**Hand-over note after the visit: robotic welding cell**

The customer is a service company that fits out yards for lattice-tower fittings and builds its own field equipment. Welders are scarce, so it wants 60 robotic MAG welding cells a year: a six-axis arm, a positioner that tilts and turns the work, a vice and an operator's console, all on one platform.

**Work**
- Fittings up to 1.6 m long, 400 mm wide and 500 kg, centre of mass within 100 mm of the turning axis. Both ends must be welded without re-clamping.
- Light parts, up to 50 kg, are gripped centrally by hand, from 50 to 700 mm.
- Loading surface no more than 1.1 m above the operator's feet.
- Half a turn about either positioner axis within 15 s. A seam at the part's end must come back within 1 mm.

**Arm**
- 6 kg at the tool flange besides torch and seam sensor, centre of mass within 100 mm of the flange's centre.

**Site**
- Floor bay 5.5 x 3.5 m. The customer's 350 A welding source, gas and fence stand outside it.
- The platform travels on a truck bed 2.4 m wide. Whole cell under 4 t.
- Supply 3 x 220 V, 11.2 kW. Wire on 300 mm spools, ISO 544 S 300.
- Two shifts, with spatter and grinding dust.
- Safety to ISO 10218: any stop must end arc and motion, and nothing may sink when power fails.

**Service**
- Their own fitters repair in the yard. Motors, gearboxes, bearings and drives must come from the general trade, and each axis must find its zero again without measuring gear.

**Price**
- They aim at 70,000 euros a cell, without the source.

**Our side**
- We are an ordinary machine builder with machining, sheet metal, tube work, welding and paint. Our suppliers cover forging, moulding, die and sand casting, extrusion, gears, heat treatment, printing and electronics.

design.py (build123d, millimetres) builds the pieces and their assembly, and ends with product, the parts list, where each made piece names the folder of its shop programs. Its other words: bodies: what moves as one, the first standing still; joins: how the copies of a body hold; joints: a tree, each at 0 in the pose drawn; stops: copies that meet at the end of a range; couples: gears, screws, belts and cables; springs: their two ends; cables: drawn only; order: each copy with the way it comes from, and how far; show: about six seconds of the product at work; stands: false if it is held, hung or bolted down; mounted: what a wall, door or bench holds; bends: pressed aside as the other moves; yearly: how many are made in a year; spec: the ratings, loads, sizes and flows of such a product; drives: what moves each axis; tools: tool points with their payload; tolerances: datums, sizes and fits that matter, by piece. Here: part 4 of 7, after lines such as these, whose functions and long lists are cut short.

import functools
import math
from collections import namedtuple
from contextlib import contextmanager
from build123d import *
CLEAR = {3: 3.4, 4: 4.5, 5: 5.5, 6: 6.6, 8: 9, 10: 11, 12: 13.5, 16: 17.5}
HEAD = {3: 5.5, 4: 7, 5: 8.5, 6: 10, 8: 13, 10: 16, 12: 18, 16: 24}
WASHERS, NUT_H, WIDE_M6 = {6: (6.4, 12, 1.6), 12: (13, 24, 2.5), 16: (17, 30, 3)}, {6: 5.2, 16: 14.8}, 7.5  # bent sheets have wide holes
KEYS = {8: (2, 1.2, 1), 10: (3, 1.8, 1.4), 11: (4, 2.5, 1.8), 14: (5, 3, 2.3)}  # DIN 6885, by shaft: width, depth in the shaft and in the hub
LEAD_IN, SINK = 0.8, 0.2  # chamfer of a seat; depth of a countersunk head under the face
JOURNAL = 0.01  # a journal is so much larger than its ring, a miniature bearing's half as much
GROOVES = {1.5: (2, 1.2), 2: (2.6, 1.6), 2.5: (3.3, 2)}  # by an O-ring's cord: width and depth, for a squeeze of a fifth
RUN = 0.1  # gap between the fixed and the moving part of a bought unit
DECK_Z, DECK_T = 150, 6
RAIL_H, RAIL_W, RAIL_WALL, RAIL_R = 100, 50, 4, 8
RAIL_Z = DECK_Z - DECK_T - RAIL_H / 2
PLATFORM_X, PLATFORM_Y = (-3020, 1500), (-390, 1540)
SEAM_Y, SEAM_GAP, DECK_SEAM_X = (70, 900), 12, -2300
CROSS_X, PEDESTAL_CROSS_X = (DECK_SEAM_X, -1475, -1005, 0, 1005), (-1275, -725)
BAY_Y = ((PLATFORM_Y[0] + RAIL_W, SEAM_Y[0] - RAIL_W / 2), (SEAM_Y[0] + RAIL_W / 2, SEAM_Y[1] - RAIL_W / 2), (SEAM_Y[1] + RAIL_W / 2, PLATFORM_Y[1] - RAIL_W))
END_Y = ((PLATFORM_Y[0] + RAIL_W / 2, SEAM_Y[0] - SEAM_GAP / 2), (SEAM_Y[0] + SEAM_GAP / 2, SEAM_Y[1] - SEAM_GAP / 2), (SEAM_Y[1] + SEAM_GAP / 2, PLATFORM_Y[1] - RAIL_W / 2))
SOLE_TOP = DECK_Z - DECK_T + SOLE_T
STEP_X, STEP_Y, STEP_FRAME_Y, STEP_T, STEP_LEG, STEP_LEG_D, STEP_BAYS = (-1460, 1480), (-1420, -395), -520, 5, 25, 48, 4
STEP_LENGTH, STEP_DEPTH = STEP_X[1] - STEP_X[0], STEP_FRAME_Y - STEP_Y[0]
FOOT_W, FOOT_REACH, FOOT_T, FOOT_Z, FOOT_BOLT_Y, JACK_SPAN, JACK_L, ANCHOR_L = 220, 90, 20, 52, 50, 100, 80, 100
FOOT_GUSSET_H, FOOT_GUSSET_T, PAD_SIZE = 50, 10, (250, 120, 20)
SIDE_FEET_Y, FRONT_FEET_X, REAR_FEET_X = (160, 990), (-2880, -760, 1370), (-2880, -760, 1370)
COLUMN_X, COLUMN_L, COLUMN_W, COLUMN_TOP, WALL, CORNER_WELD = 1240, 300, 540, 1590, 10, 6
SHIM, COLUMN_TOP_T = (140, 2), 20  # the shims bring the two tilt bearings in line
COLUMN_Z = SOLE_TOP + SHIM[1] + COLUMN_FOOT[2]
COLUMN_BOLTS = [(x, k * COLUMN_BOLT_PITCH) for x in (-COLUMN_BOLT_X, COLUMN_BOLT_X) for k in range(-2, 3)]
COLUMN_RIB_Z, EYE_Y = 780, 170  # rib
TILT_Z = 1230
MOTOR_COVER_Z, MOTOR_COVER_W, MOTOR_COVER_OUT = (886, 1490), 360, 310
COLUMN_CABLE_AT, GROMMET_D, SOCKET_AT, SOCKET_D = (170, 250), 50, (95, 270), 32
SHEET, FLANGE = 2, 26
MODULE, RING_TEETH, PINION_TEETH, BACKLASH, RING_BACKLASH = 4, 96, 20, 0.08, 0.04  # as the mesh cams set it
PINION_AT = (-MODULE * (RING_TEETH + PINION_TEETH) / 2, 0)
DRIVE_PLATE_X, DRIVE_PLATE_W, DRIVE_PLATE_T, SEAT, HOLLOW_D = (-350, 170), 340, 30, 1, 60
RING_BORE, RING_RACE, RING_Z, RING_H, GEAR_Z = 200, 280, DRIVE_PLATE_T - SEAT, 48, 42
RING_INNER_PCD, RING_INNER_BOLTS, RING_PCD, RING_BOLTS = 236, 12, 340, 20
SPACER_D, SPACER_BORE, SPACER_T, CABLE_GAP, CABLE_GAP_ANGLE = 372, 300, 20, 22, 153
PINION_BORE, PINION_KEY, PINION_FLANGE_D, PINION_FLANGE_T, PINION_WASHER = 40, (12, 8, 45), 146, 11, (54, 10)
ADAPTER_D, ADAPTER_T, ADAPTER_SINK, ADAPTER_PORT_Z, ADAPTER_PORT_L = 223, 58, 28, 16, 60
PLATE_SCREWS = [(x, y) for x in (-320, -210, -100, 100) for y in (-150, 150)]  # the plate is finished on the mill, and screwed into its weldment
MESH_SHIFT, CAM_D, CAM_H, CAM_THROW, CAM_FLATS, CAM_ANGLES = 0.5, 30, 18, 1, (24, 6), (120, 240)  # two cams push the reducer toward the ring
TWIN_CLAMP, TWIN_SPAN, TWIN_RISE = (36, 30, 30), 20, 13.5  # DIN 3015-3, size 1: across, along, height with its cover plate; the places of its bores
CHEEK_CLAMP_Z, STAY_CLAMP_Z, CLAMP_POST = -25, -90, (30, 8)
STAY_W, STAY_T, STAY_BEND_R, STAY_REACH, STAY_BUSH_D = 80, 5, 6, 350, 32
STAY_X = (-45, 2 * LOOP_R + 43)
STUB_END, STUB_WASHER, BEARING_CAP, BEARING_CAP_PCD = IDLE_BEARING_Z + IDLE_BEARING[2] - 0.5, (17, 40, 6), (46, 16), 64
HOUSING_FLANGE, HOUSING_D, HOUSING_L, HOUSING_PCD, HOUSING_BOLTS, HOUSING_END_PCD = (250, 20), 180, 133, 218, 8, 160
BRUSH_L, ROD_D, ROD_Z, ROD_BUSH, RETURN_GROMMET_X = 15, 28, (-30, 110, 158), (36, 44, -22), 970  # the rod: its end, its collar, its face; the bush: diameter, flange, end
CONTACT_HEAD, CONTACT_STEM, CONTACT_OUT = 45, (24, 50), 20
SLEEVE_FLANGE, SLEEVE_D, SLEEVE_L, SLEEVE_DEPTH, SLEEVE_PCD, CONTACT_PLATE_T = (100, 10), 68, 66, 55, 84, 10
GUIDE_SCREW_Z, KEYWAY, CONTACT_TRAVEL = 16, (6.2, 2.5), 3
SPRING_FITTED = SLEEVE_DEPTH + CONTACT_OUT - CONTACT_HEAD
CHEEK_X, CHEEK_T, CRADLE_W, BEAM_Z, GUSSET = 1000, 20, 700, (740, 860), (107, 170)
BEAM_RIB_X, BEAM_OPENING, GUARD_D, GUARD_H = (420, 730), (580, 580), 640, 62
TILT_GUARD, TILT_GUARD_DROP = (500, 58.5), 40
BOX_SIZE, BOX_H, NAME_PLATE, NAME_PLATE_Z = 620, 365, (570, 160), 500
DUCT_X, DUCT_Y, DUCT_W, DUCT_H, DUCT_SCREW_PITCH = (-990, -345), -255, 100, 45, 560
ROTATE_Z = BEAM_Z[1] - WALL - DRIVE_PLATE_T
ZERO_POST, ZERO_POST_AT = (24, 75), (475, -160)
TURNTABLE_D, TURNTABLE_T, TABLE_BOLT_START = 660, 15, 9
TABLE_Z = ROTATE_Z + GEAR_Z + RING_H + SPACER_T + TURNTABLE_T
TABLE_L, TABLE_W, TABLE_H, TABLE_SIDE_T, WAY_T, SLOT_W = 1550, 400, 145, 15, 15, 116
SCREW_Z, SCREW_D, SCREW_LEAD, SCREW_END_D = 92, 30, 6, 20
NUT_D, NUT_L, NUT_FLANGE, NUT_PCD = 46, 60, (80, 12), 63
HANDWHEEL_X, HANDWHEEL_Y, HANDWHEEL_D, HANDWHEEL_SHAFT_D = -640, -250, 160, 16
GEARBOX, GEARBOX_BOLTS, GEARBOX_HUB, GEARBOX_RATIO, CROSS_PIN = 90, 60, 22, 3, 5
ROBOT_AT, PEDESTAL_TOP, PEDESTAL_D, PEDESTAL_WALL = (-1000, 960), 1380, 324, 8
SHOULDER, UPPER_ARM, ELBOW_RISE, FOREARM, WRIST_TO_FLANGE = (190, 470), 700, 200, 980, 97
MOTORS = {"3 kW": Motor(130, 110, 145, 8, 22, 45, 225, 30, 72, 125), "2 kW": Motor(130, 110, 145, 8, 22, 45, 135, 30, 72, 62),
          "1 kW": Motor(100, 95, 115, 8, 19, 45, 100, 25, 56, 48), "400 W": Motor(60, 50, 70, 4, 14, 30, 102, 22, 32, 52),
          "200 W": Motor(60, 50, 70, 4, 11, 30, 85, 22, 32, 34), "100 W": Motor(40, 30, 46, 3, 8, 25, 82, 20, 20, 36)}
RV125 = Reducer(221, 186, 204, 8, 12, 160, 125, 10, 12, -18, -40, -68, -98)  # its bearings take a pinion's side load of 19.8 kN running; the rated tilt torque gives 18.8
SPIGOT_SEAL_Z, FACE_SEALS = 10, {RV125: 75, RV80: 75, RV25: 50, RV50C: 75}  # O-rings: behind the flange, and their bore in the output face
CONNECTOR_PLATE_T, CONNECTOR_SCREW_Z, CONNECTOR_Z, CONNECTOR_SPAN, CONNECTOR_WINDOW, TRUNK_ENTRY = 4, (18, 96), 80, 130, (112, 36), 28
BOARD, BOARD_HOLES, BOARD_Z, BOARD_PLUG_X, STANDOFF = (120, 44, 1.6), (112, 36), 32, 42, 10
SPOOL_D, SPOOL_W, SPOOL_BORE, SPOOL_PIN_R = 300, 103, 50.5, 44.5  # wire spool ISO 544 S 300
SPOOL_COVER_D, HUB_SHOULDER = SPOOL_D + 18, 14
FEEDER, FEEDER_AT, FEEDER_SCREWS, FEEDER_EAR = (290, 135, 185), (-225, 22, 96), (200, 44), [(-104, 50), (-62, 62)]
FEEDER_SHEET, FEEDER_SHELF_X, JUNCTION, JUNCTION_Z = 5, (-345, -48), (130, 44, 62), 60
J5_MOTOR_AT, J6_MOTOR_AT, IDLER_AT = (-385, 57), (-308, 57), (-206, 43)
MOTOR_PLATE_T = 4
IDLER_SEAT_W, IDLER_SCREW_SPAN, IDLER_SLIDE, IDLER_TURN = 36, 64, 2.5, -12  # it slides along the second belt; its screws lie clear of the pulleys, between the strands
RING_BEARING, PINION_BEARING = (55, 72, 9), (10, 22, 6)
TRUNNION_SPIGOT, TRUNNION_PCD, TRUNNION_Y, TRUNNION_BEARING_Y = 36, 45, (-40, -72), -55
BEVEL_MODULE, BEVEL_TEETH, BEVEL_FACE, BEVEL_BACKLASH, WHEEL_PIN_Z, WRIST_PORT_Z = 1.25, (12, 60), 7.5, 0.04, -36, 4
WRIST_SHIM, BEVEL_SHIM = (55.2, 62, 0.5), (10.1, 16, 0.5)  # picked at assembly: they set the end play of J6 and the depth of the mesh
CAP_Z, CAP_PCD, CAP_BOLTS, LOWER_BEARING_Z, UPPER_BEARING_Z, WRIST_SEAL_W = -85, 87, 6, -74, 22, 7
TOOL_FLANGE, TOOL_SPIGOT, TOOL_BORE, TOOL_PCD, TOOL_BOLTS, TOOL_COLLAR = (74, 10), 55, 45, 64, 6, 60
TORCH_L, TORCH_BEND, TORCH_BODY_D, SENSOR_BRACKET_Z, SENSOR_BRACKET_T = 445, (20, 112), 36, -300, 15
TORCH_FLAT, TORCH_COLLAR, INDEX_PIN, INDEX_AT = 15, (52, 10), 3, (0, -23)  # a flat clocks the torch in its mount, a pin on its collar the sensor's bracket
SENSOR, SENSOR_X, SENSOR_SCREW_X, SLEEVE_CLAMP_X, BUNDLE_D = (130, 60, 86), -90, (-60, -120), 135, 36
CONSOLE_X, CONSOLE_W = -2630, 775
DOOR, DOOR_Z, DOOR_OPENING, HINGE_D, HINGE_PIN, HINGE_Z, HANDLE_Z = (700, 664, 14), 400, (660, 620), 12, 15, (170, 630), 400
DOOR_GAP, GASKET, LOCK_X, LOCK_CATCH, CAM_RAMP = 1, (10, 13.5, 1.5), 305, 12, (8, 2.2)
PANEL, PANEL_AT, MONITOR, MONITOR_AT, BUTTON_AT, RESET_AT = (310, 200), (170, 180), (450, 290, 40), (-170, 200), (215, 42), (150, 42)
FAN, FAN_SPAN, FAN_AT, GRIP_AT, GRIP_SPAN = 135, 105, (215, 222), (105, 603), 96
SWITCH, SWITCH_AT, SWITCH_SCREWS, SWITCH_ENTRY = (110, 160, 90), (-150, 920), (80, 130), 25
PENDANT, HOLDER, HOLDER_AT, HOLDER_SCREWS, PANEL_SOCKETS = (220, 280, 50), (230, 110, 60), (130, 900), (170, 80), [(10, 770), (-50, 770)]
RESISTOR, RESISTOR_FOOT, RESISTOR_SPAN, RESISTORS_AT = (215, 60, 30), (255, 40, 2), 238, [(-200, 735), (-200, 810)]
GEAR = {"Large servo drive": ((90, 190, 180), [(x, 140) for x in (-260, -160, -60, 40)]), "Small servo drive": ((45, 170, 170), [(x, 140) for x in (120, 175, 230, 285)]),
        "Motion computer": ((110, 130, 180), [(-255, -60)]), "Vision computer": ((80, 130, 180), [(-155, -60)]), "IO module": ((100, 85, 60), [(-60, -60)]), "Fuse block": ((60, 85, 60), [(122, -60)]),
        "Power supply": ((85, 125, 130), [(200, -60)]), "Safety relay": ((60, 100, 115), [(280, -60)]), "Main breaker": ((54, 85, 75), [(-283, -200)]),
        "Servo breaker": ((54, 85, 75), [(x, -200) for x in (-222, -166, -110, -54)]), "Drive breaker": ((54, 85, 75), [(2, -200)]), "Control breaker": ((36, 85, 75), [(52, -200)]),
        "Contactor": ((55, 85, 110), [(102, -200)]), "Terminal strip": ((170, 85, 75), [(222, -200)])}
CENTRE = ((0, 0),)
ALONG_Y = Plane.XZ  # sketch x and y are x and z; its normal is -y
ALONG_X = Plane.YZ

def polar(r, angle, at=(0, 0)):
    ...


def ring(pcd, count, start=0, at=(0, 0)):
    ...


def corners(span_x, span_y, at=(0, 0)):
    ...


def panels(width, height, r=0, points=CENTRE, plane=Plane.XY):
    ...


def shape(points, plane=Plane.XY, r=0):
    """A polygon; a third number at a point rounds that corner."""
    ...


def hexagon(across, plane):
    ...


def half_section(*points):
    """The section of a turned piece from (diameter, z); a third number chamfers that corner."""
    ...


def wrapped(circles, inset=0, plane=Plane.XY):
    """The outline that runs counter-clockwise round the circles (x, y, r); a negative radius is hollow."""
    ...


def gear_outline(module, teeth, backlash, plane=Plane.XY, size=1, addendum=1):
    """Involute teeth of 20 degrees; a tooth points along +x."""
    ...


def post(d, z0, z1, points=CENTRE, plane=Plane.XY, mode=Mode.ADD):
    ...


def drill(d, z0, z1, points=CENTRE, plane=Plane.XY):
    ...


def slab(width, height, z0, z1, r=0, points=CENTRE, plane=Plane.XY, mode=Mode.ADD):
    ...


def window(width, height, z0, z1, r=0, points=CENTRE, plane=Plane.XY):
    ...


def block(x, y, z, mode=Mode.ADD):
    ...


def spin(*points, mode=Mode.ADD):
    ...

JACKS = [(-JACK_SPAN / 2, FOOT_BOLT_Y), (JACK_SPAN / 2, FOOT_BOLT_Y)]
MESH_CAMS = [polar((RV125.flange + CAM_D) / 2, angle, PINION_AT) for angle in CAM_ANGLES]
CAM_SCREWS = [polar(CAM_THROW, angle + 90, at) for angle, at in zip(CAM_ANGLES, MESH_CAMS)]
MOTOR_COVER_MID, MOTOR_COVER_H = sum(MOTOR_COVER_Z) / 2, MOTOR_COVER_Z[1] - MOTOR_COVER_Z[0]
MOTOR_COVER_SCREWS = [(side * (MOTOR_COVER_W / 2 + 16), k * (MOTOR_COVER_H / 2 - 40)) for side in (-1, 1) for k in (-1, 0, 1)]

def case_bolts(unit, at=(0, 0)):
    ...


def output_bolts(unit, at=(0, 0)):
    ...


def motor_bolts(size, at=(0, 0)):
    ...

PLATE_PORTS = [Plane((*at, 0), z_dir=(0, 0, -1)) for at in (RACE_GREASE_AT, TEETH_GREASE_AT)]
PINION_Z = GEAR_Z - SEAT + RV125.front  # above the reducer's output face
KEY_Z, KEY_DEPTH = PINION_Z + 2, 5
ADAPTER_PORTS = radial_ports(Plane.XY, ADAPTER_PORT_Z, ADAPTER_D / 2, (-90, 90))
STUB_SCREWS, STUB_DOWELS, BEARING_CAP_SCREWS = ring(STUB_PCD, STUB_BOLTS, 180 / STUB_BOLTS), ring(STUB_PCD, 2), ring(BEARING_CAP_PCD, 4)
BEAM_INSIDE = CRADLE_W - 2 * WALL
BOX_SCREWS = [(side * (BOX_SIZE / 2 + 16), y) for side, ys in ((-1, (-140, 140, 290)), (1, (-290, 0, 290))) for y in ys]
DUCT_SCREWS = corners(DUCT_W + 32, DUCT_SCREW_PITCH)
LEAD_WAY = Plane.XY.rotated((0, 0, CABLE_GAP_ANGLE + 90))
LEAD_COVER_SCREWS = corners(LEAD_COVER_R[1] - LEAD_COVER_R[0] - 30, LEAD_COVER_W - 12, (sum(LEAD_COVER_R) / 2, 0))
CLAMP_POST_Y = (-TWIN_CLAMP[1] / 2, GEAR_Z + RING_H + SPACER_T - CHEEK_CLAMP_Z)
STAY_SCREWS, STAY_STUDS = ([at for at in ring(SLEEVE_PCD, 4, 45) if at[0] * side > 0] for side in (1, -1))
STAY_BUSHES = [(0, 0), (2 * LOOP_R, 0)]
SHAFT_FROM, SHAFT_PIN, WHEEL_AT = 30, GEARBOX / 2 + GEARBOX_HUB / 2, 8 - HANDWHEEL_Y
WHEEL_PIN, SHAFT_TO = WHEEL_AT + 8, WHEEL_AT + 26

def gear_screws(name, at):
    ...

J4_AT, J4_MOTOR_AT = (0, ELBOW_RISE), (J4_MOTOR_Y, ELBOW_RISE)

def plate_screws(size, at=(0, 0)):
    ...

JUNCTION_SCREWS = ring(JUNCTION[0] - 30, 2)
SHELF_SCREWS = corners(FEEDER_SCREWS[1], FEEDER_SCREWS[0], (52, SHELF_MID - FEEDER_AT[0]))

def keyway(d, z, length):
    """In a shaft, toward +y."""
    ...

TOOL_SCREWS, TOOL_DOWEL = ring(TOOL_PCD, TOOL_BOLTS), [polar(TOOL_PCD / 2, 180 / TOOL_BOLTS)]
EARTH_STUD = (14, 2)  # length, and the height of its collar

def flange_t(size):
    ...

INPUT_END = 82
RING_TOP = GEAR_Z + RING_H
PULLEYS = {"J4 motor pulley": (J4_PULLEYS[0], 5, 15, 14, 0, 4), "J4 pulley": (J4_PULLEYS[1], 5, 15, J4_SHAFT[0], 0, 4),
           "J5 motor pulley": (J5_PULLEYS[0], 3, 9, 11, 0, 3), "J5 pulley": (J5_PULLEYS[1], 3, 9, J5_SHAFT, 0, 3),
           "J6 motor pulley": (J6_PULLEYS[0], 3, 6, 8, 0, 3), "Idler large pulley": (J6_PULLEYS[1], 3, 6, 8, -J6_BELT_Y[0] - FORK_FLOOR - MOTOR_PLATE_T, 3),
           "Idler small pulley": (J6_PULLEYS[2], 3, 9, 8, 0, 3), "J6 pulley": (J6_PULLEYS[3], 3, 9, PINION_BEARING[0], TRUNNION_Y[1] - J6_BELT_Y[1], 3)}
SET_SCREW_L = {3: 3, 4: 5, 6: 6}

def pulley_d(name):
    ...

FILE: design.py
# Belts: their two pulleys and where these lie in the belt's plane
BELTS = {"J4 belt": (("J4 motor pulley", J4_MOTOR_AT), ("J4 pulley", J4_AT)), "J5 belt": (("J5 motor pulley", J5_MOTOR_AT), ("J5 pulley", (0, 0))),
         "J6 first belt": (("J6 motor pulley", J6_MOTOR_AT), ("Idler large pulley", IDLER_AT)), "J6 second belt": (("Idler small pulley", IDLER_AT), ("J6 pulley", (0, 0)))}


def belt_length(name):
    (first, a), (second, b) = BELTS[name]
    (small, pitch), large, span = PULLEYS[first][:2], PULLEYS[second][0], math.dist(a, b)
    return pitch * round(2 * span / pitch + (small + large) / 2 + pitch * (large - small) ** 2 / (4 * math.pi ** 2 * span))


def make_belt(name):
    """Its teeth are left off"""
    _, pitch, width = PULLEYS[BELTS[name][0][0]][:3]
    wheels = [(*at, pulley_d(pulley) / 2) for pulley, at in BELTS[name]]
    with BuildPart() as belt:
        extrude(wrapped(wheels, -0.4 * pitch), width / 2, both=True)
        extrude(wrapped(wheels), width / 2, both=True, mode=Mode.SUBTRACT)
    return belt.part


BEVEL_R = BEVEL_MODULE * BEVEL_TEETH[1] / 2
BEVEL_INNER = 1 - BEVEL_FACE / BEVEL_R
WHEEL_HUB_D, PINION_TURN, J6_PULLEY_TURN, J6_KEY = 66, -90, 180 + IDLER_TURN, (84, 14)


def make_bevel_pinion():
    """z outward from the wrist centre."""
    shoulder, d = -TRUNNION_Y[0] - BEVEL_SHIM[2], PINION_BEARING[0]
    with BuildPart() as shaft:
        spin((0, BEVEL_R), (11.8, BEVEL_R), (11.8, 38.5), (13.5, 38.5), (13.5, shoulder), (d + JOURNAL / 2, shoulder), (d + JOURNAL / 2, -TRUNNION_Y[1]), (d - 0.02, 1 - TRUNNION_Y[1]), (d - 0.02, 94, 0.5), (0, 94))
        keyway(d, *J6_KEY)
    with BuildPart() as pinion:
        loft([gear_outline(BEVEL_MODULE, BEVEL_TEETH[0], BEVEL_BACKLASH / 2, Plane.XY.offset(BEVEL_R * size), size) for size in (BEVEL_INNER, 1)], ruled=True)
        add(shaft.part, rotation=(0, 0, J6_PULLEY_TURN - PINION_TURN))
    return pinion.part


def make_bevel_wheel():
    pitch_z, low, bore = -BEVEL_MODULE * BEVEL_TEETH[0] / 2, LOWER_BEARING_Z + RING_BEARING[2], RING_BEARING[0]
    root = pitch_z - 1.3 * BEVEL_MODULE
    flank = [(math.pi * BEVEL_MODULE / 4 - BEVEL_BACKLASH / 4 - h * math.tan(math.radians(20)), pitch_z + h) for h in (-1.6 * BEVEL_MODULE, 0.7 * BEVEL_MODULE)]
    outline = flank + [(-y, z) for y, z in flank[::-1]]
    with BuildPart() as tooth:
        loft([shape([(y * size, z * size) for y, z in outline], ALONG_X.offset((BEVEL_R - 0.1) * size)) for size in (BEVEL_INNER + 0.01, 1)], ruled=True)
    with BuildPart() as wheel:
        spin((bore, low), (60, low), (60, low + 1), (WHEEL_HUB_D, low + 1), (WHEEL_HUB_D, -18), (2 * BEVEL_R, -16), (2 * BEVEL_R, root), (bore + 2, root * (bore + 2) / 2 / BEVEL_R), (bore, -8))
        with PolarLocations(0, BEVEL_TEETH[1], 180 / BEVEL_TEETH[1]):
            add(tooth.part)
        drill(CROSS_PIN, -40, 40, [(0, WHEEL_PIN_Z)], ALONG_X)
    return wheel.part


# Welding gear; the torch's z is from the tool flange's face
MOUNT_L, MOUNT_SOCKET, MOUNT_FLANGE_T, MOUNT_EAR = 150, 110, 8, 9
MOUNT_SCREW_AT = (-27, 8 - MOUNT_L)


def make_shock_mount():
    with BuildPart() as mount:
        spin((TOOL_SPIGOT + 0.03, 0), (TOOL_FLANGE[0], 0, 0.5), (TOOL_FLANGE[0], -MOUNT_FLANGE_T, 0.5), (54, -MOUNT_FLANGE_T), (54, -40), (56, -42), (56, -68), (50, -70), (50, -78), (56, -80), (56, -MOUNT_SOCKET - 8),
             (48, -MOUNT_SOCKET - 14), (48, -MOUNT_L, 1), (TORCH_BODY_D, -MOUNT_L, 0.5), (TORCH_BODY_D, -MOUNT_SOCKET), (30, -MOUNT_SOCKET), (30, -60), (40, -50), (40, -3.5), (TOOL_SPIGOT + 0.03, -3.5))
        drill(CLEAR[4], -MOUNT_FLANGE_T, 0, TOOL_SCREWS)
        drill(5.02, -MOUNT_FLANGE_T, 0, TOOL_DOWEL)
        block((TORCH_FLAT + 0.02, TORCH_BODY_D / 2 + 1), (-11, 11), (-MOUNT_SOCKET - 12, -MOUNT_SOCKET))
        block((-MOUNT_EAR, MOUNT_EAR), (MOUNT_SCREW_AT[0] - 7, -TORCH_BODY_D / 2 - 1), (-MOUNT_L, 16 - MOUNT_L))
        block((-0.75, 0.75), (-40, 0), (-MOUNT_L, 24 - MOUNT_L), Mode.SUBTRACT)
        drill(CLEAR[6], 0, 2 * MOUNT_EAR, [MOUNT_SCREW_AT], ALONG_X)
        drill(6, -2 * MOUNT_EAR, 0, [MOUNT_SCREW_AT], ALONG_X)
        drill(HEAD[6] + 1, MOUNT_EAR, 30, [MOUNT_SCREW_AT], ALONG_X)
    return mount.part


NOZZLE_AT = Pos(0, 0, -TORCH_L) * Rot(0, TORCH_BEND[0], 0)


def make_torch():
    with BuildPart() as torch:
        spin((0, -MOUNT_SOCKET), (TORCH_BODY_D - 0.02, -MOUNT_SOCKET, 1), (TORCH_BODY_D - 0.02, SENSOR_BRACKET_Z - 10), (20, SENSOR_BRACKET_Z - 24), (20, -TORCH_L), (0, -TORCH_L))
        block((TORCH_FLAT, TORCH_BODY_D), (-20, 20), (-MOUNT_SOCKET - 14, -MOUNT_SOCKET), Mode.SUBTRACT)
        post(TORCH_COLLAR[0], SENSOR_BRACKET_Z - TORCH_COLLAR[1], SENSOR_BRACKET_Z)
        post(INDEX_PIN - 0.02, SENSOR_BRACKET_Z, SENSOR_BRACKET_Z + 8, [INDEX_AT])
        with Locations((0, 0, -TORCH_L)):
            Sphere(10.5)
        revolve(NOZZLE_AT * half_section((0, 0), (20, 0), (20, -50), (8, -56), (6, 2 - TORCH_BEND[1]), (0, 2 - TORCH_BEND[1])), Axis(NOZZLE_AT.position, Plane(NOZZLE_AT).z_dir))
    return torch.part


def make_gas_nozzle():
    with BuildPart() as nozzle:
        spin((20, -22), (26, -22, 1), (26, -85), (19, -TORCH_BEND[1]), (16, -TORCH_BEND[1]), (20, -85))
    return nozzle.part


SENSOR_Y = SENSOR[1] / 2 - SENSOR[1] / 3
SENSOR_Z = SENSOR_BRACKET_Z - 8
SENSOR_PLUGS = [(SENSOR_X + x, SENSOR_Y) for x in (-35, 0, 35)]


def make_seam_sensor():
    length, width, height = SENSOR
    front, rear = SENSOR_X + length / 2 - 2, SENSOR_X - length / 2
    with BuildPart() as sensor:
        slab(length - 4, width, SENSOR_Z, SENSOR_Z + height, 5, [(SENSOR_X - 2, SENSOR_Y)])
        extrude(shape([(front - 10, SENSOR_Z), (front - 10, SENSOR_Z - 55), (rear + 4, SENSOR_Z - 22), (rear + 4, SENSOR_Z)], ALONG_Y.offset(-SENSOR_Y)), width / 2 - 4, both=True)
        post(16, SENSOR_Z + height, SENSOR_Z + height + 28, SENSOR_PLUGS)
        drill(5, width / 3 - 12, width / 3, [(x, SENSOR_BRACKET_Z + SENSOR_BRACKET_T / 2) for x in SENSOR_SCREW_X], ALONG_Y)
    return sensor.part


FEEDER_BOLTS = corners(*FEEDER_SCREWS, (0, SHELF_SCREWS[0][0] + FEEDER_SCREWS[1] / 2 - FEEDER_AT[1]))
FEEDER_OUTLET = (-FEEDER_AT[1], ELBOW_RISE - FEEDER_AT[2])


def make_wire_feeder():
    length, width, height = FEEDER
    with BuildPart() as feeder:
        slab(length, width, 0, height)
        fillet(feeder.edges(), 9)
        post(42, length / 2, length / 2 + 30, [FEEDER_OUTLET], ALONG_X)
        post(18, -length / 2 - 20, -length / 2, [(20, 40)], ALONG_X)
        drill(20, -width / 2, 6 - width / 2, [(0, 42)], ALONG_Y)
        drill(6, 0, 12, FEEDER_BOLTS)
    return feeder.part


HOOD_ANGLES = (44, 110)
HOOD_SCREWS = [polar(SPOOL_COVER_D / 2 - 28, angle) for angle in (55, 99)]


def make_spool_cover():
    with BuildPart() as cover:
        spin((0, 0), (SPOOL_COVER_D - 16, 0), (SPOOL_COVER_D, 10), (SPOOL_COVER_D, 48), (SPOOL_COVER_D - 6, 48), (SPOOL_COVER_D - 6, 11), (SPOOL_COVER_D - 18, 3), (0, 3))
        drill(CLEAR[6], 0, 3, ring(60, 3, 90))
        drill(CLEAR[5], 0, 3, HOOD_SCREWS)
    return cover.part


def make_spool_lid():
    """The raised hood of the spool cover, which holds the wire conduit."""
    r = SPOOL_COVER_D / 2
    with BuildPart() as lid:
        section = shape([(r - 40, -6), (r + 12, -6), (r + 42, 70), (r + 32, 135), (r + 28, 135), (r + 37, 70), (r + 9, 0), (r - 40, 0)], Plane.XZ.rotated((0, 0, HOOD_ANGLES[0])))
        revolve(section, Axis.Z, HOOD_ANGLES[1] - HOOD_ANGLES[0])
        drill(5, -6, 0, HOOD_SCREWS)
    return lid.part


HUB_D, HUB_CAP_Z, HUB_CAP_T, HUB_THREAD = SPOOL_BORE - 0.5, HUB_SHOULDER + SPOOL_W + 2, 18, 42


def make_spool_hub():
    with BuildPart() as hub:
        spin((0, 0), (104, 0), (104, HUB_SHOULDER, 2), (HUB_D, HUB_SHOULDER), (HUB_D, HUB_CAP_Z, 1), (HUB_THREAD, HUB_CAP_Z), (HUB_THREAD, HUB_CAP_Z + HUB_CAP_T, 1), (0, HUB_CAP_Z + HUB_CAP_T))
        post(9, HUB_SHOULDER, HUB_SHOULDER + 12, [(0, -SPOOL_PIN_R)])
        drill(6, 0, 13, ring(60, 3, 90))
    return hub.part


def make_heavy_connector():
    with BuildPart() as connector:
        slab(142, 44, 0, 4, 5)
        slab(120, 43, 4, 82, 7)
        slab(CONNECTOR_WINDOW[0] - 4, CONNECTOR_WINDOW[1] - 4, -16, 0, 3)
        post(34, 0, 40, [(-TRUNK_ENTRY, 58), (TRUNK_ENTRY, 58)], ALONG_Y)
        drill(CLEAR[4], 0, 4, corners(CONNECTOR_SPAN, 32))
    return connector.part


def make_junction_box():
    with BuildPart() as box:
        slab(*JUNCTION[:2], 0, JUNCTION[2], 5)
        drill(5, 0, 10, JUNCTION_SCREWS)
    return box.part


def make_return_socket():
    with BuildPart() as socket:
        spin((0, -42), (18, -42), (18, -24), (SOCKET_D, -24, 1), (SOCKET_D, 0), (54, 0), (54, 14, 3), (40, 14), (40, 38, 2), (13, 38), (13, 8), (0, 8))
    return socket.part


def make_standoff():
    with BuildPart() as standoff:
        extrude(hexagon(5.5, Plane.XY), STANDOFF, (0, 0, 1))
        post(3, -CONNECTOR_PLATE_T, 0)
        drill(3, STANDOFF - 7, STANDOFF)
    return standoff.part


# The vice: gearbox, screw and nuts have their origin on the screw's axis
GEARBOX_FOOT, GEARBOX_SLEEVE = WALL - SCREW_Z, 32
HUB_END = GEARBOX / 2 + GEARBOX_HUB


def make_gearbox_case():
    with BuildPart() as case:
        slab(GEARBOX, GEARBOX, GEARBOX_FOOT, GEARBOX / 2, 8)
        for plane in (ALONG_X, ALONG_Y):
            drill(GEARBOX_SLEEVE + 2 * RUN, 0, GEARBOX, plane=plane)
        window(50, 50, -25, 25, 4)
        drill(8, GEARBOX_FOOT, GEARBOX_FOOT + 18, corners(GEARBOX_BOLTS, GEARBOX_BOLTS))
    return case.part


def make_gearbox_shaft(bore):
    with BuildPart() as shaft:
        spin((0, 14), (26, 14), (45, 23.5), (45, 24.9), (GEARBOX_SLEEVE, 24.9), (GEARBOX_SLEEVE, HUB_END, 0.5), (bore, HUB_END, 0.6), (bore, SHAFT_FROM - 1), (0, SHAFT_FROM - 1))
        drill(CROSS_PIN, -20, 20, [(0, SHAFT_PIN)], ALONG_Y)
    return shaft.part


def make_lead_screw():
    """z from the gearbox's centre; the Tr 30 x 6 threads are left plain"""
    end = TABLE_L / 2 - HANDWHEEL_X
    with BuildPart() as screw:
        spin((0, SHAFT_FROM), (SCREW_END_D, SHAFT_FROM, 0.5), (SCREW_END_D, HUB_END), (SCREW_D, HUB_END, 1), (SCREW_D, end - 15.2, 1), (SCREW_END_D, end - 15.2), (SCREW_END_D, end + 5, 1), (0, end + 5))
        drill(CROSS_PIN, -20, 20, [(0, SHAFT_PIN)], ALONG_Y)
    return screw.part


def make_lead_nut():
    with BuildPart() as nut:
        spin((SCREW_D + RUN, 2 - NUT_L), (NUT_D - 0.02, 2 - NUT_L, LEAD_IN), (NUT_D - 0.02, 0), (NUT_FLANGE[0], 0), (*NUT_FLANGE, 0.5), (SCREW_D + RUN, NUT_FLANGE[1]))
        drill(CLEAR[6], 0, NUT_FLANGE[1], ring(NUT_PCD, 4, 45))
        drill(11, 5, NUT_FLANGE[1], ring(NUT_PCD, 4, 45))
    return nut.part


def make_handwheel():
    r = HANDWHEEL_D / 2 - 9
    with BuildPart() as wheel:
        post(32, 0, 28)
        with Locations((0, 0, 27)):
            Torus(r, 9)
        for angle in (0, 120, 240):
            extrude(shape([(10, 14), (r, 22), (r, 31), (10, 26)], Plane.XZ.rotated((0, 0, angle))), 7, both=True)
        revolve(Pos(r, 0) * half_section((0, 30), (14, 30), (14, 48), (22, 80), (22, 98, 5), (0, 98)), Axis((r, 0, 0), (0, 0, 1)))
        drill(HANDWHEEL_SHAFT_D, 0, 30)
        drill(CROSS_PIN, -20, 20, [(0, WHEEL_PIN - WHEEL_AT)], ALONG_Y)
    return wheel.part


# The console's fittings: z outward from the sheet that they sit on
def make_monitor():
    with BuildPart() as monitor:
        slab(*MONITOR[:2], 34, 34 + MONITOR[2])
        fillet(monitor.edges(), 6)
        window(MONITOR[0] - 30, MONITOR[1] - 34, 32 + MONITOR[2], 34 + MONITOR[2], points=[(0, 2)])
        slab(124, 124, 0, 34, 10)
        slab(70, 130, 12, 34, 6, [(0, -115)])
        drill(4, 0, 12, corners(100, 100))
    return monitor.part


def make_touch_panel():
    with BuildPart() as panel:
        slab(*PANEL, 0, 12, 6)
        window(PANEL[0] - 40, PANEL[1] - 40, 10.5, 12)
        slab(PANEL[0] - 38, PANEL[1] - 38, -45, 0, 4)
        drill(4, 0, 9, corners(PANEL[0] - 18, PANEL[1] - 18))
    return panel.part


def make_stop_button():
    with BuildPart() as button:
        spin((0, -45), (20, -45), (20, -14), (22, -14), (22, 0), (30, 0), (30, 10), (20, 10), (20, 18), (40, 20), (40, 28, 4), (0, 28))
    return button.part


def make_reset_button():
    with BuildPart() as button:
        spin((0, -45), (20, -45), (20, -14), (22, -14), (22, 0), (29, 0), (29, 7, 1), (22, 7), (22, 9, 1), (0, 9))
    return button.part


def make_panel_socket():
    """With its plug."""
    with BuildPart() as socket:
        spin((0, -20), (20, -20), (20, -14), (22, -14), (22, 0), (30, 0), (30, 4), (26, 4), (26, 45, 4), (0, 45))
    return socket.part

def make_main_switch():
    width, height, depth = SWITCH
    with BuildPart() as switch:
        slab(width, height, 0, depth, 8)
        post(64, depth, depth + 8)
        slab(14, 60, depth + 8, depth + 30, 5)
        post(30, height / 2, height / 2 + 25, [(side * SWITCH_ENTRY, depth / 2) for side in (-1, 1)], ALONG_Y)
        drill(4, 0, 10, corners(*SWITCH_SCREWS))
    return switch.part


HOLDER_WALL, HOLDER_BACK = 3, 8


def make_pendant_holder():
    width, height, depth = HOLDER
    with BuildPart() as holder:
        slab(width, height, 0, depth + HOLDER_WALL, 4)
        block((HOLDER_WALL - width / 2, width / 2 - HOLDER_WALL), (HOLDER_WALL - height / 2, height), (HOLDER_BACK, depth), Mode.SUBTRACT)
        window(40, 20, HOLDER_BACK, depth + HOLDER_WALL, points=[(0, -height / 2)])
        drill(4, 0, HOLDER_BACK, corners(*HOLDER_SCREWS))
    return holder.part


def make_pendant():
    """y up from the floor of its holder."""
    width, height, depth = PENDANT
    with BuildPart() as pendant:
        slab(width, height, 0, depth, 20, [(0, height / 2)])
        window(width - 50, 110, depth - 1.5, depth, 3, [(0, height - 105)])
        post(30, depth, depth + 20, [(width / 2 - 30, height - 25)])
    return pendant.part


def make_fan():
    with BuildPart() as fan:
        slab(FAN, FAN, 0, 14, 6)
        window(FAN - 20, 7, 6, 14, points=[(0, 13 * k) for k in range(-4, 5)])
        post(FAN - 24, -40, 0)
        drill(FAN - 30, -40, 6)
        post(44, -36, 7)
        drill(4, 0, 10, [(x, y) for x, y in corners(FAN_SPAN, FAN_SPAN)])
    return fan.part


def make_bow_handle():
    with BuildPart() as handle:
        extrude(shape([(-GRIP_SPAN / 2 - 8, 0), (-GRIP_SPAN / 2 + 8, 0), (-GRIP_SPAN / 2 + 8, 22, 6), (GRIP_SPAN / 2 - 8, 22, 6), (GRIP_SPAN / 2 - 8, 0), (GRIP_SPAN / 2 + 8, 0), (GRIP_SPAN / 2 + 8, 32, 14), (-GRIP_SPAN / 2 - 8, 32, 14)], ALONG_Y), 8, both=True)
        drill(6, 0, 14, ring(GRIP_SPAN, 2))
    return handle.part


HINGE_OUT, HINGE_L = HINGE_D / 2 + 1, 30


def make_hinge_half(pin):
    with BuildPart() as half:
        post(HINGE_D, *((-HINGE_L, 0) if pin else (0, HINGE_L)))
        slab(HINGE_OUT, 5, *((-HINGE_L, 0) if pin else (0, HINGE_L)), points=[(HINGE_OUT / 2, 0)])
        post(6 if pin else 6.1, 0, HINGE_PIN if pin else HINGE_PIN + 1, mode=Mode.ADD if pin else Mode.SUBTRACT)
    return half.part


# The door's lock and gasket: z outward from the door's face
LOCK_CAM_Z, LOCK_CAM_T = -DOOR[2] - DOOR_GAP - SHEET - 0.1, 3


def make_door_lock():
    with BuildPart() as lock:
        spin((12.2, LOCK_CAM_Z + 0.1), (22, LOCK_CAM_Z + 0.1), (22, 0), (28, 0), (28, 3, 1), (16.2, 3), (16.2, -3), (12.2, -3))
        block((0, 20), (-20, 20), (LOCK_CAM_Z, LOCK_CAM_Z + 2.5), Mode.SUBTRACT)
    return lock.part


def make_door_lock_barrel():
    with BuildPart() as barrel:
        spin((0, LOCK_CAM_Z), (12, LOCK_CAM_Z), (12, -2.9), (16, -2.9), (16, 2.5), (0, 2.5))
        slab(7, 7, LOCK_CAM_Z - LOCK_CAM_T + 0.2, LOCK_CAM_Z)
        block((0, 7), (0, 7), (LOCK_CAM_Z, LOCK_CAM_Z + 2.4))
        window(2, 12, 0, 2.5)
        drill(5, LOCK_CAM_Z - LOCK_CAM_T, LOCK_CAM_Z + 8)
    return barrel.part


def make_door_lock_cam():
    reach = DOOR_OPENING[0] / 2 + LOCK_CATCH - LOCK_X
    with BuildPart() as cam:
        slab(reach + 10, 20, 0, LOCK_CAM_T, 6, [(reach / 2 - 5, 0)])
        window(7.05, 7.05, 0, LOCK_CAM_T)
        for side in (-1, 1):  # the ramps draw the door in
            extrude(shape([(side * 10, 0), (side * 10, CAM_RAMP[1]), (side * (10 - CAM_RAMP[0]), 0)], ALONG_X.offset(15)), reach, (1, 0, 0), mode=Mode.SUBTRACT)
    return cam.part


def make_door_gasket():
    """Free, its lip stands 15 high; it is drawn as the shut door lays it over"""
    width, height, t = GASKET
    outline = lambda out, z: panels(*[side + 2 * out for side in DOOR_OPENING], 10 + out, plane=Plane.XY.offset(-SHEET - z))
    with BuildPart() as gasket:
        extrude(outline(1 + width, 0), t, (0, 0, -1))
        loft([outline(1 + t, t), outline(1 + width, height)], ruled=True)
        extrude(outline(1, 0), t, (0, 0, -1), mode=Mode.SUBTRACT)
        loft([outline(1, t), outline(1 + width - t, height)], ruled=True, mode=Mode.SUBTRACT)
    return gasket.part


def make_braking_resistor():
    with BuildPart() as resistor:
        slab(*RESISTOR[:2], 0, RESISTOR[2], 3)
        slab(*RESISTOR_FOOT[:2], 0, RESISTOR_FOOT[2], 3)
        drill(CLEAR[6], 0, RESISTOR_FOOT[2], ring(RESISTOR_SPAN, 2))
    return resistor.part


def make_rack_unit(name):
    width, height, depth = GEAR[name][0]
    with BuildPart() as unit:
        slab(width, height, 0, depth, 3)
        slab(width - 10, height + 30, 0, 3, 3)
        slab(width / 3, height / 2, depth, depth + 8, 2)
        drill(CLEAR[4], 0, 3, gear_screws(name, (0, 0)))
    return unit.part


# ---------------------------------------------------------------- where each copy lies, in the order of assembly

PLACES, BODIES, JOINS, STEPS = {}, {"frame": []}, [], [[]]
UP, DOWN, RIGHT, LEFT, BACK, FRONT = (0, 0, 1), (0, 0, -1), (1, 0, 0), (-1, 0, 0), (0, 1, 0), (0, -1, 0)
FLIP = Rot(180, 0, 0)
CELL, SITE = Location(), Rot(0, 0, -90)  # the cell is laid out with x along the tilt axis, and stands turned on the floor


def frame(origin, z, x=None):
    return Plane(origin, x_dir=x or (BACK if z in (RIGHT, LEFT) else RIGHT), z_dir=z).location


def point(place, *at):
    return [round(v, 3) for v in (SITE * place * Pos(*at)).position]


def way(place, along=UP):
    return [round(b - a, 6) for a, b in zip(place.position, (place * Pos(*along)).position)]


def move(along, length):
    return [length * v for v in along]


def fit(name, body, *places):
    """Adds copies of a piece to a body, and gives their names."""
    PLACES.setdefault(name, []).extend(places)
    names = [f"{name}-{len(PLACES[name]) - k}" for k in range(len(places))][::-1]
    BODIES.setdefault(body, []).extend(names)
    return names


def put(names, coming=UP, travel=200, then=(), **how):
    """The way in, seen from the place outward: along coming, then the further moves."""
    route = {"path": [way(SITE, leg) for leg in (move(coming, travel), *then)]} if then else {"from": way(SITE, coming), "travel": travel}
    STEPS[-1].append({"put": list(names), **(how or route)})
    return names


def join(kind, these, those):
    JOINS.extend([a, b, kind] for a in these for b in those)


def weld(names, onto, coming=UP, travel=200):
    join("weld", names, onto)
    return put(names, coming, travel)


@contextmanager
def group(name, coming=UP, travel=300, **how):
    STEPS.append([])
    yield
    steps = STEPS.pop()
    STEPS[-1].append({"group": name, "steps": steps})
    put([f"@{name}"], coming, travel, **how)


def screws(d, length, body, place, points, z=0, down=False, kind="Cap screw", travel=0, then=()):
    """Screws whose heads bear at z of the place; they come from its +z, or from its -z if down."""
    places = [place * Pos(x, y, z) * (FLIP if down else Pos()) for x, y in points]
    return put(fit(f"{kind} M{d}x{length}", body, *places), way(places[0]), travel or length + 5, then)


def set_screw(d, body, place, shaft, z=0, turn=0, **route):
    """It bears on the shaft from the place's +x."""
    return screws(d, SET_SCREW_L[d], body, place * Rot(0, 0, turn) * frame((0, 0, z), RIGHT), CENTRE, shaft / 2 + SET_SCREW_L[d], kind="Set screw", **route)


def washers(d, body, place, points, z=0):
    put(fit(f"Washer M{d}", body, *[place * Pos(x, y, z) for x, y in points]), way(place), 20)
    return z + WASHERS[d][2]


def o_ring(bore, cord, body, place, z, coming=UP, travel=60):
    put(fit(f"O ring {bore}x{cord}", body, place * Pos(0, 0, z)), way(place, coming), travel)


def grease_plugs(body, place, mouths):
    for mouth in mouths:
        put(fit("Grease plug", body, place * mouth.location * Pos(0, 0, -1)), way(place * mouth.location), 15)


def grease_nipples(body, place, mouths, **route):
    for mouth in mouths:
        put(fit("Grease nipple", body, place * mouth.location), way(place * mouth.location), 15, **route)


def earth_stud(body, place, onto, **route):
    join("weld", put(fit("Earth stud", body, place), way(place), 20, **route), onto)


def earth_lug(body, place, z=EARTH_STUD[1], **route):
    put(fit("Earth lug", body, place * Pos(0, 0, z)), way(place), 20, **route)
    put(fit("Nut M6", body, place * Pos(0, 0, z + 1)), way(place), 20, **route)


def key(shaft_d, length, body, place, z, then=()):
    """In a keyway toward the place's +y."""
    width, depth, _ = KEYS[shaft_d]
    put(fit(f"Key {width}x{length}", body, place * frame((0, shaft_d / 2 - depth, z), BACK)), way(place, BACK), 6, then)


def cycloidal(name, unit, case_body, output_body, place, turn=0):
    """The reducer with its two O-rings; gives its case and output."""
    parts = put(fit(f"{name} case", case_body, place) + fit(f"{name} output", output_body, place * Rot(0, 0, turn)))
    o_ring(unit.spigot - 4, 2, case_body, place, unit.back - SPIGOT_SEAL_Z, DOWN)
    o_ring(FACE_SEALS[unit], 2, output_body, place, -GROOVES[2][1] / 2)
    return parts


def motor(size, fixed, turning, place, turn=0):
    parts = [fit(f"{size} motor {part}", fixed, place)[0] for part in ("stator", "brake", "encoder")] + fit(f"{size} motor rotor", turning, place * Rot(0, 0, turn))
    put(parts)
    if MOTORS[size].flange == 130:
        o_ring(MOTORS[size].pilot + 4, 2.5, fixed, place, -GROOVES[2.5][1] / 2)
    if MOTORS[size].flange == 100:
        o_ring(MOTORS[size].pilot - 3, 1.5, fixed, place, 2.5)
    return [parts[0], parts[-1]]


def motor_screws(size, body, place):
    d = MOTORS[size].screw
    screws(d, {8: 25, 4: 10, 3: 8}[d], body, place, motor_bolts(size), -flange_t(size), True)


def geared_motor(axis, size, fixed, unit, reducer, gear, turn=90):
    """A motor with the reducer's input gear on its shaft, screwed on behind the reducer."""
    place, rotor = reducer * Pos(0, 0, unit.motor) * Rot(0, 0, turn), f"{axis} rotor"
    with group(f"{axis} motor", way(place, DOWN), 110):
        pair = motor(size, fixed, rotor, place)
        name = put(fit(gear, rotor, place), way(place), 60)
        screws(6, 50, rotor, place, CENTRE, INPUT_END)
    motor_screws(size, fixed, place)
    return {"motor": pair, "face": place, "size": size}, name[0]


def pulley(name, body, place, turn=0):
    put(fit(name, body, place * Rot(0, 0, turn)), way(place), 40)
    set_screw(PULLEYS[name][5], body, place, PULLEYS[name][3], turn=turn, travel=pulley_d(name) / 2 + 4, then=[move(way(place), 60)])


def belted_motor(axis, size, fixed, face, belt_z, turn=0):
    """A motor on its tension plate, with its pulley; face is the motor's flange, and turn says where its sockets point."""
    with group(f"{axis} motor", way(face), 170):
        pair = motor(size, fixed, f"{axis} rotor", face * Rot(0, 0, turn), -turn)
        put(fit(f"{axis} motor plate", fixed, face), way(face), 40)
        motor_screws(size, fixed, face)
        pulley(f"{axis} motor pulley", f"{axis} rotor", face * Pos(0, 0, belt_z))
    screws(4, 12, fixed, face, plate_screws(size), MOTOR_PLATE_T)
    return pair


def bearing(name, shaft, housing, place, coming, travel=60):
    """Gives the inner and the outer ring."""
    return put(fit(f"{name} inner ring", shaft, place) + fit(f"{name} outer ring", housing, place), coming, travel)


def geared_axis(axis, size, fixed, turning, place, turn):
    """Reducer, pinion, motor and slewing ring on a drive plate; turn is the angle at which the ring stands."""
    reducer = place * Pos(*PINION_AT, SEAT - RV125.front)
    mesh = 180 / PINION_TEETH - turn * RING_TEETH / PINION_TEETH
    shaft, pinion = reducer * Rot(0, 0, mesh), f"{axis} pinion"
    way_out = [move(way(place, RIGHT), 40), move(way(place, DOWN), 320)]
    with group(f"{axis} plate", way(place, DOWN), 20, then=[move(way(place, RIGHT), 65), move(way(place, DOWN), 400)]):
        put(fit("Drive plate", fixed, place))
        grease_nipples(fixed, place, PLATE_PORTS)
    screws(12, 35, fixed, place, PLATE_SCREWS, DRIVE_PLATE_T + WALL - SINK, kind="Countersunk screw")
    with group(f"{axis} reducer", way(place, DOWN), 110, then=way_out):
        unit = cycloidal("RV125", RV125, fixed, pinion, reducer, mesh)
        journal = put(fit("Pinion shaft", pinion, shaft), way(place), 20)
        screws(10, 25, pinion, shaft, output_bolts(RV125), PINION_FLANGE_T)
        for side in (shaft, shaft * Rot(0, 0, 180)):
            put(fit("Pinion key", pinion, side * frame((PINION_BORE / 2 - KEY_DEPTH, 0, KEY_Z), RIGHT)), way(side, RIGHT), 20)
        wheel = put(fit("Pinion", pinion, shaft * Pos(0, 0, PINION_Z)), way(place), 60)
        join("press", wheel, journal)
        put(fit("Pinion washer", pinion, shaft * Pos(0, 0, PINION_Z + RING_H)), way(place), 20)
        screws(10, 25, pinion, shaft, CENTRE, PINION_Z + RING_H + PINION_WASHER[1] - SINK, kind="Countersunk screw")
    with group(f"{axis} adapter", way(place, DOWN), 110, then=way_out):
        put(fit("Motor adapter", fixed, reducer * Pos(0, 0, RV125.motor)))
        grease_plugs(fixed, reducer * Pos(0, 0, RV125.motor), ADAPTER_PORTS)
    screws(8, 65, fixed, reducer, case_bolts(RV125), RV125.motor + ADAPTER_SINK, True, travel=100, then=way_out)
    put(fit("Mesh cam", fixed, *[place * Pos(*at) * Rot(0, 0, angle + 90) * FLIP for angle, at in zip(CAM_ANGLES, MESH_CAMS)]), way(place, DOWN), 2, [move(way(place, LEFT), 4), move(way(place, DOWN), 100)])
    screws(10, 35, fixed, place, CAM_SCREWS, -CAM_H, True)
    servo, gear = geared_motor(axis, size, fixed, RV125, reducer, "RV125 input gear")
    slewing = put(fit("Slewing ring inner", fixed, place) + fit("Slewing ring gear", turning, place * Rot(0, 0, turn)), way(place), 100)
    screws(12, 65, fixed, place, ring(RING_INNER_PCD, RING_INNER_BOLTS, 15), RING_Z + RING_H)
    return {**servo, "input": [gear, unit[1]], "mesh": [wheel[0], slewing[1]], "at": reducer}


def return_contact(axis, body, place):
    """The sleeve's flange sits on z = 0 of the place; the contact stands out of it toward -z."""
    with group(f"{axis} weld return", way(place), 300):
        put(fit("Contact sleeve", body, place))
        spring = put(fit("Contact spring", body, place * Pos(0, 0, SLEEVE_DEPTH - SPRING_FITTED)), way(place, DOWN), 70)
        plunger = put(fit("Return contact", f"{axis} contact", place * Pos(0, 0, -CONTACT_OUT)), way(place, DOWN), 110)
        brush = put(fit("Return brush", f"{axis} contact", place * Pos(0, 0, -CONTACT_OUT)), way(place, DOWN), 20)
        guide = screws(6, 16, body, place * frame((0, 0, GUIDE_SCREW_Z), RIGHT), CENTRE, SLEEVE_D / 2, kind="Set screw")
        lug(f"{axis} contact", place * Pos(0, 0, CONTACT_HEAD + CONTACT_STEM[1] - CONTACT_OUT))
    screws(6, 20, body, place, ring(SLEEVE_PCD, 4, 45), washers(6, body, place, ring(SLEEVE_PCD, 4, 45), SLEEVE_FLANGE[1]))
    CONTACTS.append((f"{axis} contact", body, place, *spring, *brush, *plunger, *guide))


def lug(body, place):
    put(fit("Cable lug", body, place), way(place), 30)
    screws(10, 16, body, place, CENTRE, 4)


def grommet(body, place):
    put(fit("Wall grommet", body, place), way(place, DOWN), 25)


def lead_clamp(body, place):
    put(fit("Lead clamp", body, place), way(place), 20)
    screws(6, 40, body, place, CENTRE, TWIN_CLAMP[2])


DECK_EARTH = Pos(CONSOLE_X + 45, 680, DECK_Z) * Rot(0, 0, 180)


def platform():
    (x0, x1), (y0, y1), half = PLATFORM_X, PLATFORM_Y, RAIL_W / 2
    across = lambda x, y, z=RAIL_Z: frame((x, y, z), UP, BACK)
    front = put(fit("Long rail", "frame", frame((x0 + half, y0 + half, RAIL_Z), UP)))
    longs = [front] + [fit("Inner rail", "frame", Pos(x0 + RAIL_W, y, RAIL_Z)) for y in SEAM_Y] + [fit("Long rail", "frame", frame((x0 + half, y1 - half, RAIL_Z), DOWN))]
    bearers = []
    for k, bay in enumerate(("Front", "Middle", "Rear")):
        cross = weld(fit(f"{bay} cross rail", "frame", *[across(x, BAY_Y[k][0]) for x in CROSS_X + PEDESTAL_CROSS_X * (k > 0)]), longs[k])
        weld(longs[k + 1], cross)
        bearers += cross[len(CROSS_X):]
    ends = [weld(fit(f"{bay} end rail", "frame", frame((x0 + half, END_Y[k][0], RAIL_Z), DOWN, BACK), across(x1 - half, END_Y[k][0])), longs[k] + longs[k + 1]) for k, bay in enumerate(("Front", "Middle", "Rear"))]
    top = Pos(0, 0, DECK_Z - DECK_T)
    weld(fit("Column sole", "frame", *[Pos(x, 0) * top for x in (-COLUMN_X, COLUMN_X)]), front + longs[1])
    weld(fit("Pedestal sole", "frame", Pos(*ROBOT_AT) * top), longs[2] + bearers)
    for deck in ("Main deck", "Console deck"):
        weld(fit(deck, "frame", top), front + longs[3])
    earth_stud("frame", DECK_EARTH, ["Console deck-1"])
    feet = [(frame((x, y0, 0), UP, LEFT), front) for x in FRONT_FEET_X] + [(frame((x, y1, 0), UP), longs[3]) for x in REAR_FEET_X]
    feet += [(frame((x, y + FOOT_W / 4, 0), UP, turn), [ends[k + 1][side]]) for side, (x, turn) in enumerate(((x0, BACK), (x1, FRONT))) for k, y in enumerate(SIDE_FEET_Y)]
    for place, rail in feet:
        bracket = weld(fit("Foot bracket", "frame", place * Pos(0, 0, FOOT_Z)), rail, way(place, BACK))
        weld(fit("Foot gusset", "frame", *[place * frame((x - FOOT_GUSSET_T / 2, 0, FOOT_Z + FOOT_T), RIGHT) for x in (10 - FOOT_W / 2, FOOT_W / 2 - 10)]), bracket + rail, way(place, BACK))
    return [place for place, _ in feet]


def levelling(feet, anchor, anchor_l, jack, jack_l, top):
    spots = lambda points, z: [foot * Pos(x, y, z) for foot in feet for x, y in points]
    put(fit(anchor, "frame", *spots([(0, FOOT_BOLT_Y)], anchor_l)), UP, anchor_l + 10)
    put(fit(jack, "frame", *spots(JACKS, PAD_SIZE[2] + jack_l)), UP, jack_l - 10)
    put(fit("Nut M16", "frame", *spots([(0, FOOT_BOLT_Y)], top)), UP, 50)


def step():
    (x0, x1), y0, y1, half, z = STEP_X, STEP_Y[0], STEP_FRAME_Y, RAIL_W / 2, STEP_LEG + RAIL_H / 2
    with group("step", FRONT):
        front = put(fit("Step long rail", "frame", frame((x0 + half, y0 + half, z), UP)))
        cross = weld(fit("Step cross rail", "frame", *[frame((x0 + k * STEP_LENGTH / STEP_BAYS, y0 + RAIL_W, z), UP, BACK) for k in range(1, STEP_BAYS)]), front)
        cross += weld(fit("Step end rail", "frame", frame((x0 + half, y0 + half, z), DOWN, BACK), frame((x1 - half, y0 + half, z), UP, BACK)), front)
        rear = weld(fit("Step long rail", "frame", frame((x0 + half, y1 - half, z), DOWN)), cross)
        for rail, y in ((front, y0 + half), (rear, y1 - half)):
            weld(fit("Step leg", "frame", *[Pos(x, y) for x in (x0 + 300, (x0 + x1) / 2, x1 - 300)]), rail, DOWN)
        weld(fit("Step deck", "frame", Pos(0, 0, STEP_LEG + RAIL_H)), front + rear)


def column(x, inner, outer, outer_x, rear):
    """Welds a column round its inner wall, which is already on the bench."""
    foot = weld(fit("Column foot", "frame", Pos(x, 0, SOLE_TOP + SHIM[1])), inner, DOWN)
    sides = weld(fit("Column side", "frame", frame((x, WALL - COLUMN_W / 2, 0), FRONT)), inner + foot, FRONT)
    sides += weld(fit(rear, "frame", frame((x, COLUMN_W / 2, 0), FRONT)), inner + foot, BACK)
    weld(fit("Column rib", "frame", Pos(x, 0, COLUMN_RIB_Z)), inner + sides, (math.copysign(1, x), 0, 0), 320)
    wall = weld(fit(outer, "frame", frame((outer_x, 0, 0), RIGHT)), sides + foot, (math.copysign(1, x), 0, 0))
    weld(fit("Column top", "frame", Pos(x, 0, COLUMN_TOP - COLUMN_TOP_T)), inner + sides + wall)
    put(fit("Eye bolt", "frame", *[Pos(x, y, COLUMN_TOP) for y in (-EYE_Y, EYE_Y)]), UP, 30)


INNER_X, OUTER_X = COLUMN_X - COLUMN_L / 2, COLUMN_X + COLUMN_L / 2
TILT = frame((-INNER_X - WALL - DRIVE_PLATE_T, 0, TILT_Z), RIGHT, UP)
ROTATE = Pos(0, 0, ROTATE_Z)
IDLE = frame((CHEEK_X + CHEEK_T, 0, TILT_Z), RIGHT)
HOUSING = frame((INNER_X - HOUSING_FLANGE[1], 0, TILT_Z), RIGHT)
TABLE = Pos(0, 0, TABLE_Z)
VICE = TABLE * Pos(HANDWHEEL_X, 0, SCREW_Z)
AXES, CONTACTS = {}, []


def drive_column():
    with group("drive column"):
        wall = put(fit("Drive wall", "frame", frame((-INNER_X - WALL, 0, 0), RIGHT)))
        weld(fit("Tilt guard", "frame", TILT * Pos(-TILT_GUARD_DROP, 0, DRIVE_PLATE_T + WALL)), wall, RIGHT)
        column(-COLUMN_X, wall, "Motor wall", -OUTER_X, "Column side")
        grommet("frame", frame((-INNER_X, *COLUMN_CABLE_AT), LEFT))
        grommet("frame", frame((-OUTER_X, *COLUMN_CABLE_AT), RIGHT))
        AXES["tilt"] = geared_axis("tilt", "3 kW", "frame", "cradle", TILT, 0)
        screws(6, 16, "frame", TILT, STAY_STUDS, -STAY_T - 3, True, kind="Set screw")
        with group("lead stay", LEFT, 300):
            stay = put(fit("Lead stay", "frame", TILT))
            join("snap", put(fit("Stay bush", "frame", *[TILT * Pos(*at, -STAY_REACH) for at in STAY_BUSHES]), LEFT, 25), stay)
            lead_clamp("frame", TILT * frame((STAY_X[1] - STAY_T, 0, STAY_CLAMP_Z), LEFT, FRONT))
        screws(6, 16, "frame", TILT, STAY_SCREWS, -STAY_T, True, then=[move(FRONT, STAY_W), move(LEFT, STAY_REACH)])
    screws(16, 40, "frame", Pos(-COLUMN_X, 0), COLUMN_BOLTS, COLUMN_Z)
    cover = frame((-OUTER_X, 0, MOTOR_COVER_MID), RIGHT)
    with group("motor cover", LEFT, 320):
        shell = put(fit("Motor cover", "frame", cover))
        for z, coming in ((MOTOR_COVER_Z[1], UP), (MOTOR_COVER_Z[0] + SHEET, DOWN)):
            weld(fit("Motor cover end", "frame", frame((-OUTER_X, 0, z), DOWN, BACK)), shell, coming)
    screws(6, 12, "frame", cover, MOTOR_COVER_SCREWS, -SHEET, True)


def cradle():
    low, top = BEAM_Z
    with group("cradle", RIGHT, CLAMP_POST_Y[1] + TWIN_CLAMP[1], then=[move(UP, 900)]):
        deck = put(fit("Beam top", "cradle", Pos(0, 0, top - WALL)))
        ribs = weld(fit("Beam rib", "cradle", *[frame((side * x - WALL / 2, 0, (low + top) / 2), RIGHT) for side in (-1, 1) for x in BEAM_RIB_X]), deck, DOWN)
        bottom = weld(fit("Beam bottom", "cradle", Pos(0, 0, low)), ribs, DOWN)
        sides = weld(fit("Beam side", "cradle", frame((0, -BEAM_INSIDE / 2, 0), FRONT)), deck + bottom, FRONT)
        sides += weld(fit("Beam side", "cradle", frame((0, CRADLE_W / 2, 0), FRONT)), deck + bottom, BACK)
        back = frame((-CHEEK_X - CHEEK_T, 0, TILT_Z), RIGHT)
        cheek = weld(fit("Drive cheek", "cradle", back), deck + bottom + sides, LEFT)
        clamp = TILT * Rot(0, 0, CABLE_GAP_ANGLE + 180) * frame((TWIN_RISE, 0, CHEEK_CLAMP_Z), LEFT, FRONT)
        weld(fit("Clamp post", "cradle", clamp), cheek, LEFT)
        weld(fit("Ring spacer", "cradle", TILT * Pos(0, 0, RING_TOP)), cheek, LEFT)
        weld(fit("Idle cheek", "cradle", frame((CHEEK_X, 0, TILT_Z), RIGHT)), deck + bottom + sides, RIGHT)
        weld(fit("Gear guard", "cradle", Pos(0, 0, top)), deck)
        weld(fit("Zero post", "cradle", Pos(*ZERO_POST_AT, top)), deck)
        grommet("cradle", Pos(RETURN_GROMMET_X, 0, top) * FLIP)
        stub = put(fit("Stub shaft", "cradle", IDLE), RIGHT, 30)
        put(fit("Stub washer", "cradle", *[IDLE * Pos(x, y, -CHEEK_T) * FLIP for x, y in STUB_SCREWS]), LEFT, 20)
        screws(16, 50, "cradle", IDLE, STUB_SCREWS, -CHEEK_T - STUB_WASHER[2], True)
        AXES["rotate"] = geared_axis("rotate", "2 kW", "cradle", "table", ROTATE, TABLE_BOLT_START)
        return_contact("rotate", "cradle", ROTATE * FLIP)
        box = Pos(0, 0, low)
        with group("drive box", DOWN, 380):
            shell = put(fit("Drive box", "cradle", box))
            panel = weld(fit("Drive box panel", "cradle", frame((0, SHEET - BOX_SIZE / 2, low), FRONT)), shell, FRONT)
            weld(fit("Drive box panel", "cradle", frame((0, BOX_SIZE / 2, low), FRONT)), shell, BACK)
            join("glue", put(fit("Name plate", "cradle", frame((0, -BOX_SIZE / 2, NAME_PLATE_Z), FRONT)), FRONT), panel)
        screws(6, 12, "cradle", box, BOX_SCREWS, -SHEET, True)
        duct = frame((sum(DUCT_X) / 2, DUCT_Y, low), UP, BACK)
        put(fit("Cable duct", "cradle", duct), DOWN)
        screws(6, 12, "cradle", duct, DUCT_SCREWS, -SHEET, True)
        leads = back * LEAD_WAY.location * FLIP
        put(fit("Lead cover", "cradle", leads), LEFT, 20)
        screws(4, 8, "cradle", leads, LEAD_COVER_SCREWS, SHEET)
        lead_clamp("cradle", clamp)
    screws(16, 65, "cradle", TILT, ring(RING_PCD, RING_BOLTS), RING_TOP + SPACER_T + CHEEK_T)
    join("press", put(fit("Stub dowel", "cradle", *[IDLE * Pos(x, y, -CHEEK_T) for x, y in STUB_DOWELS]), LEFT, 50), stub)
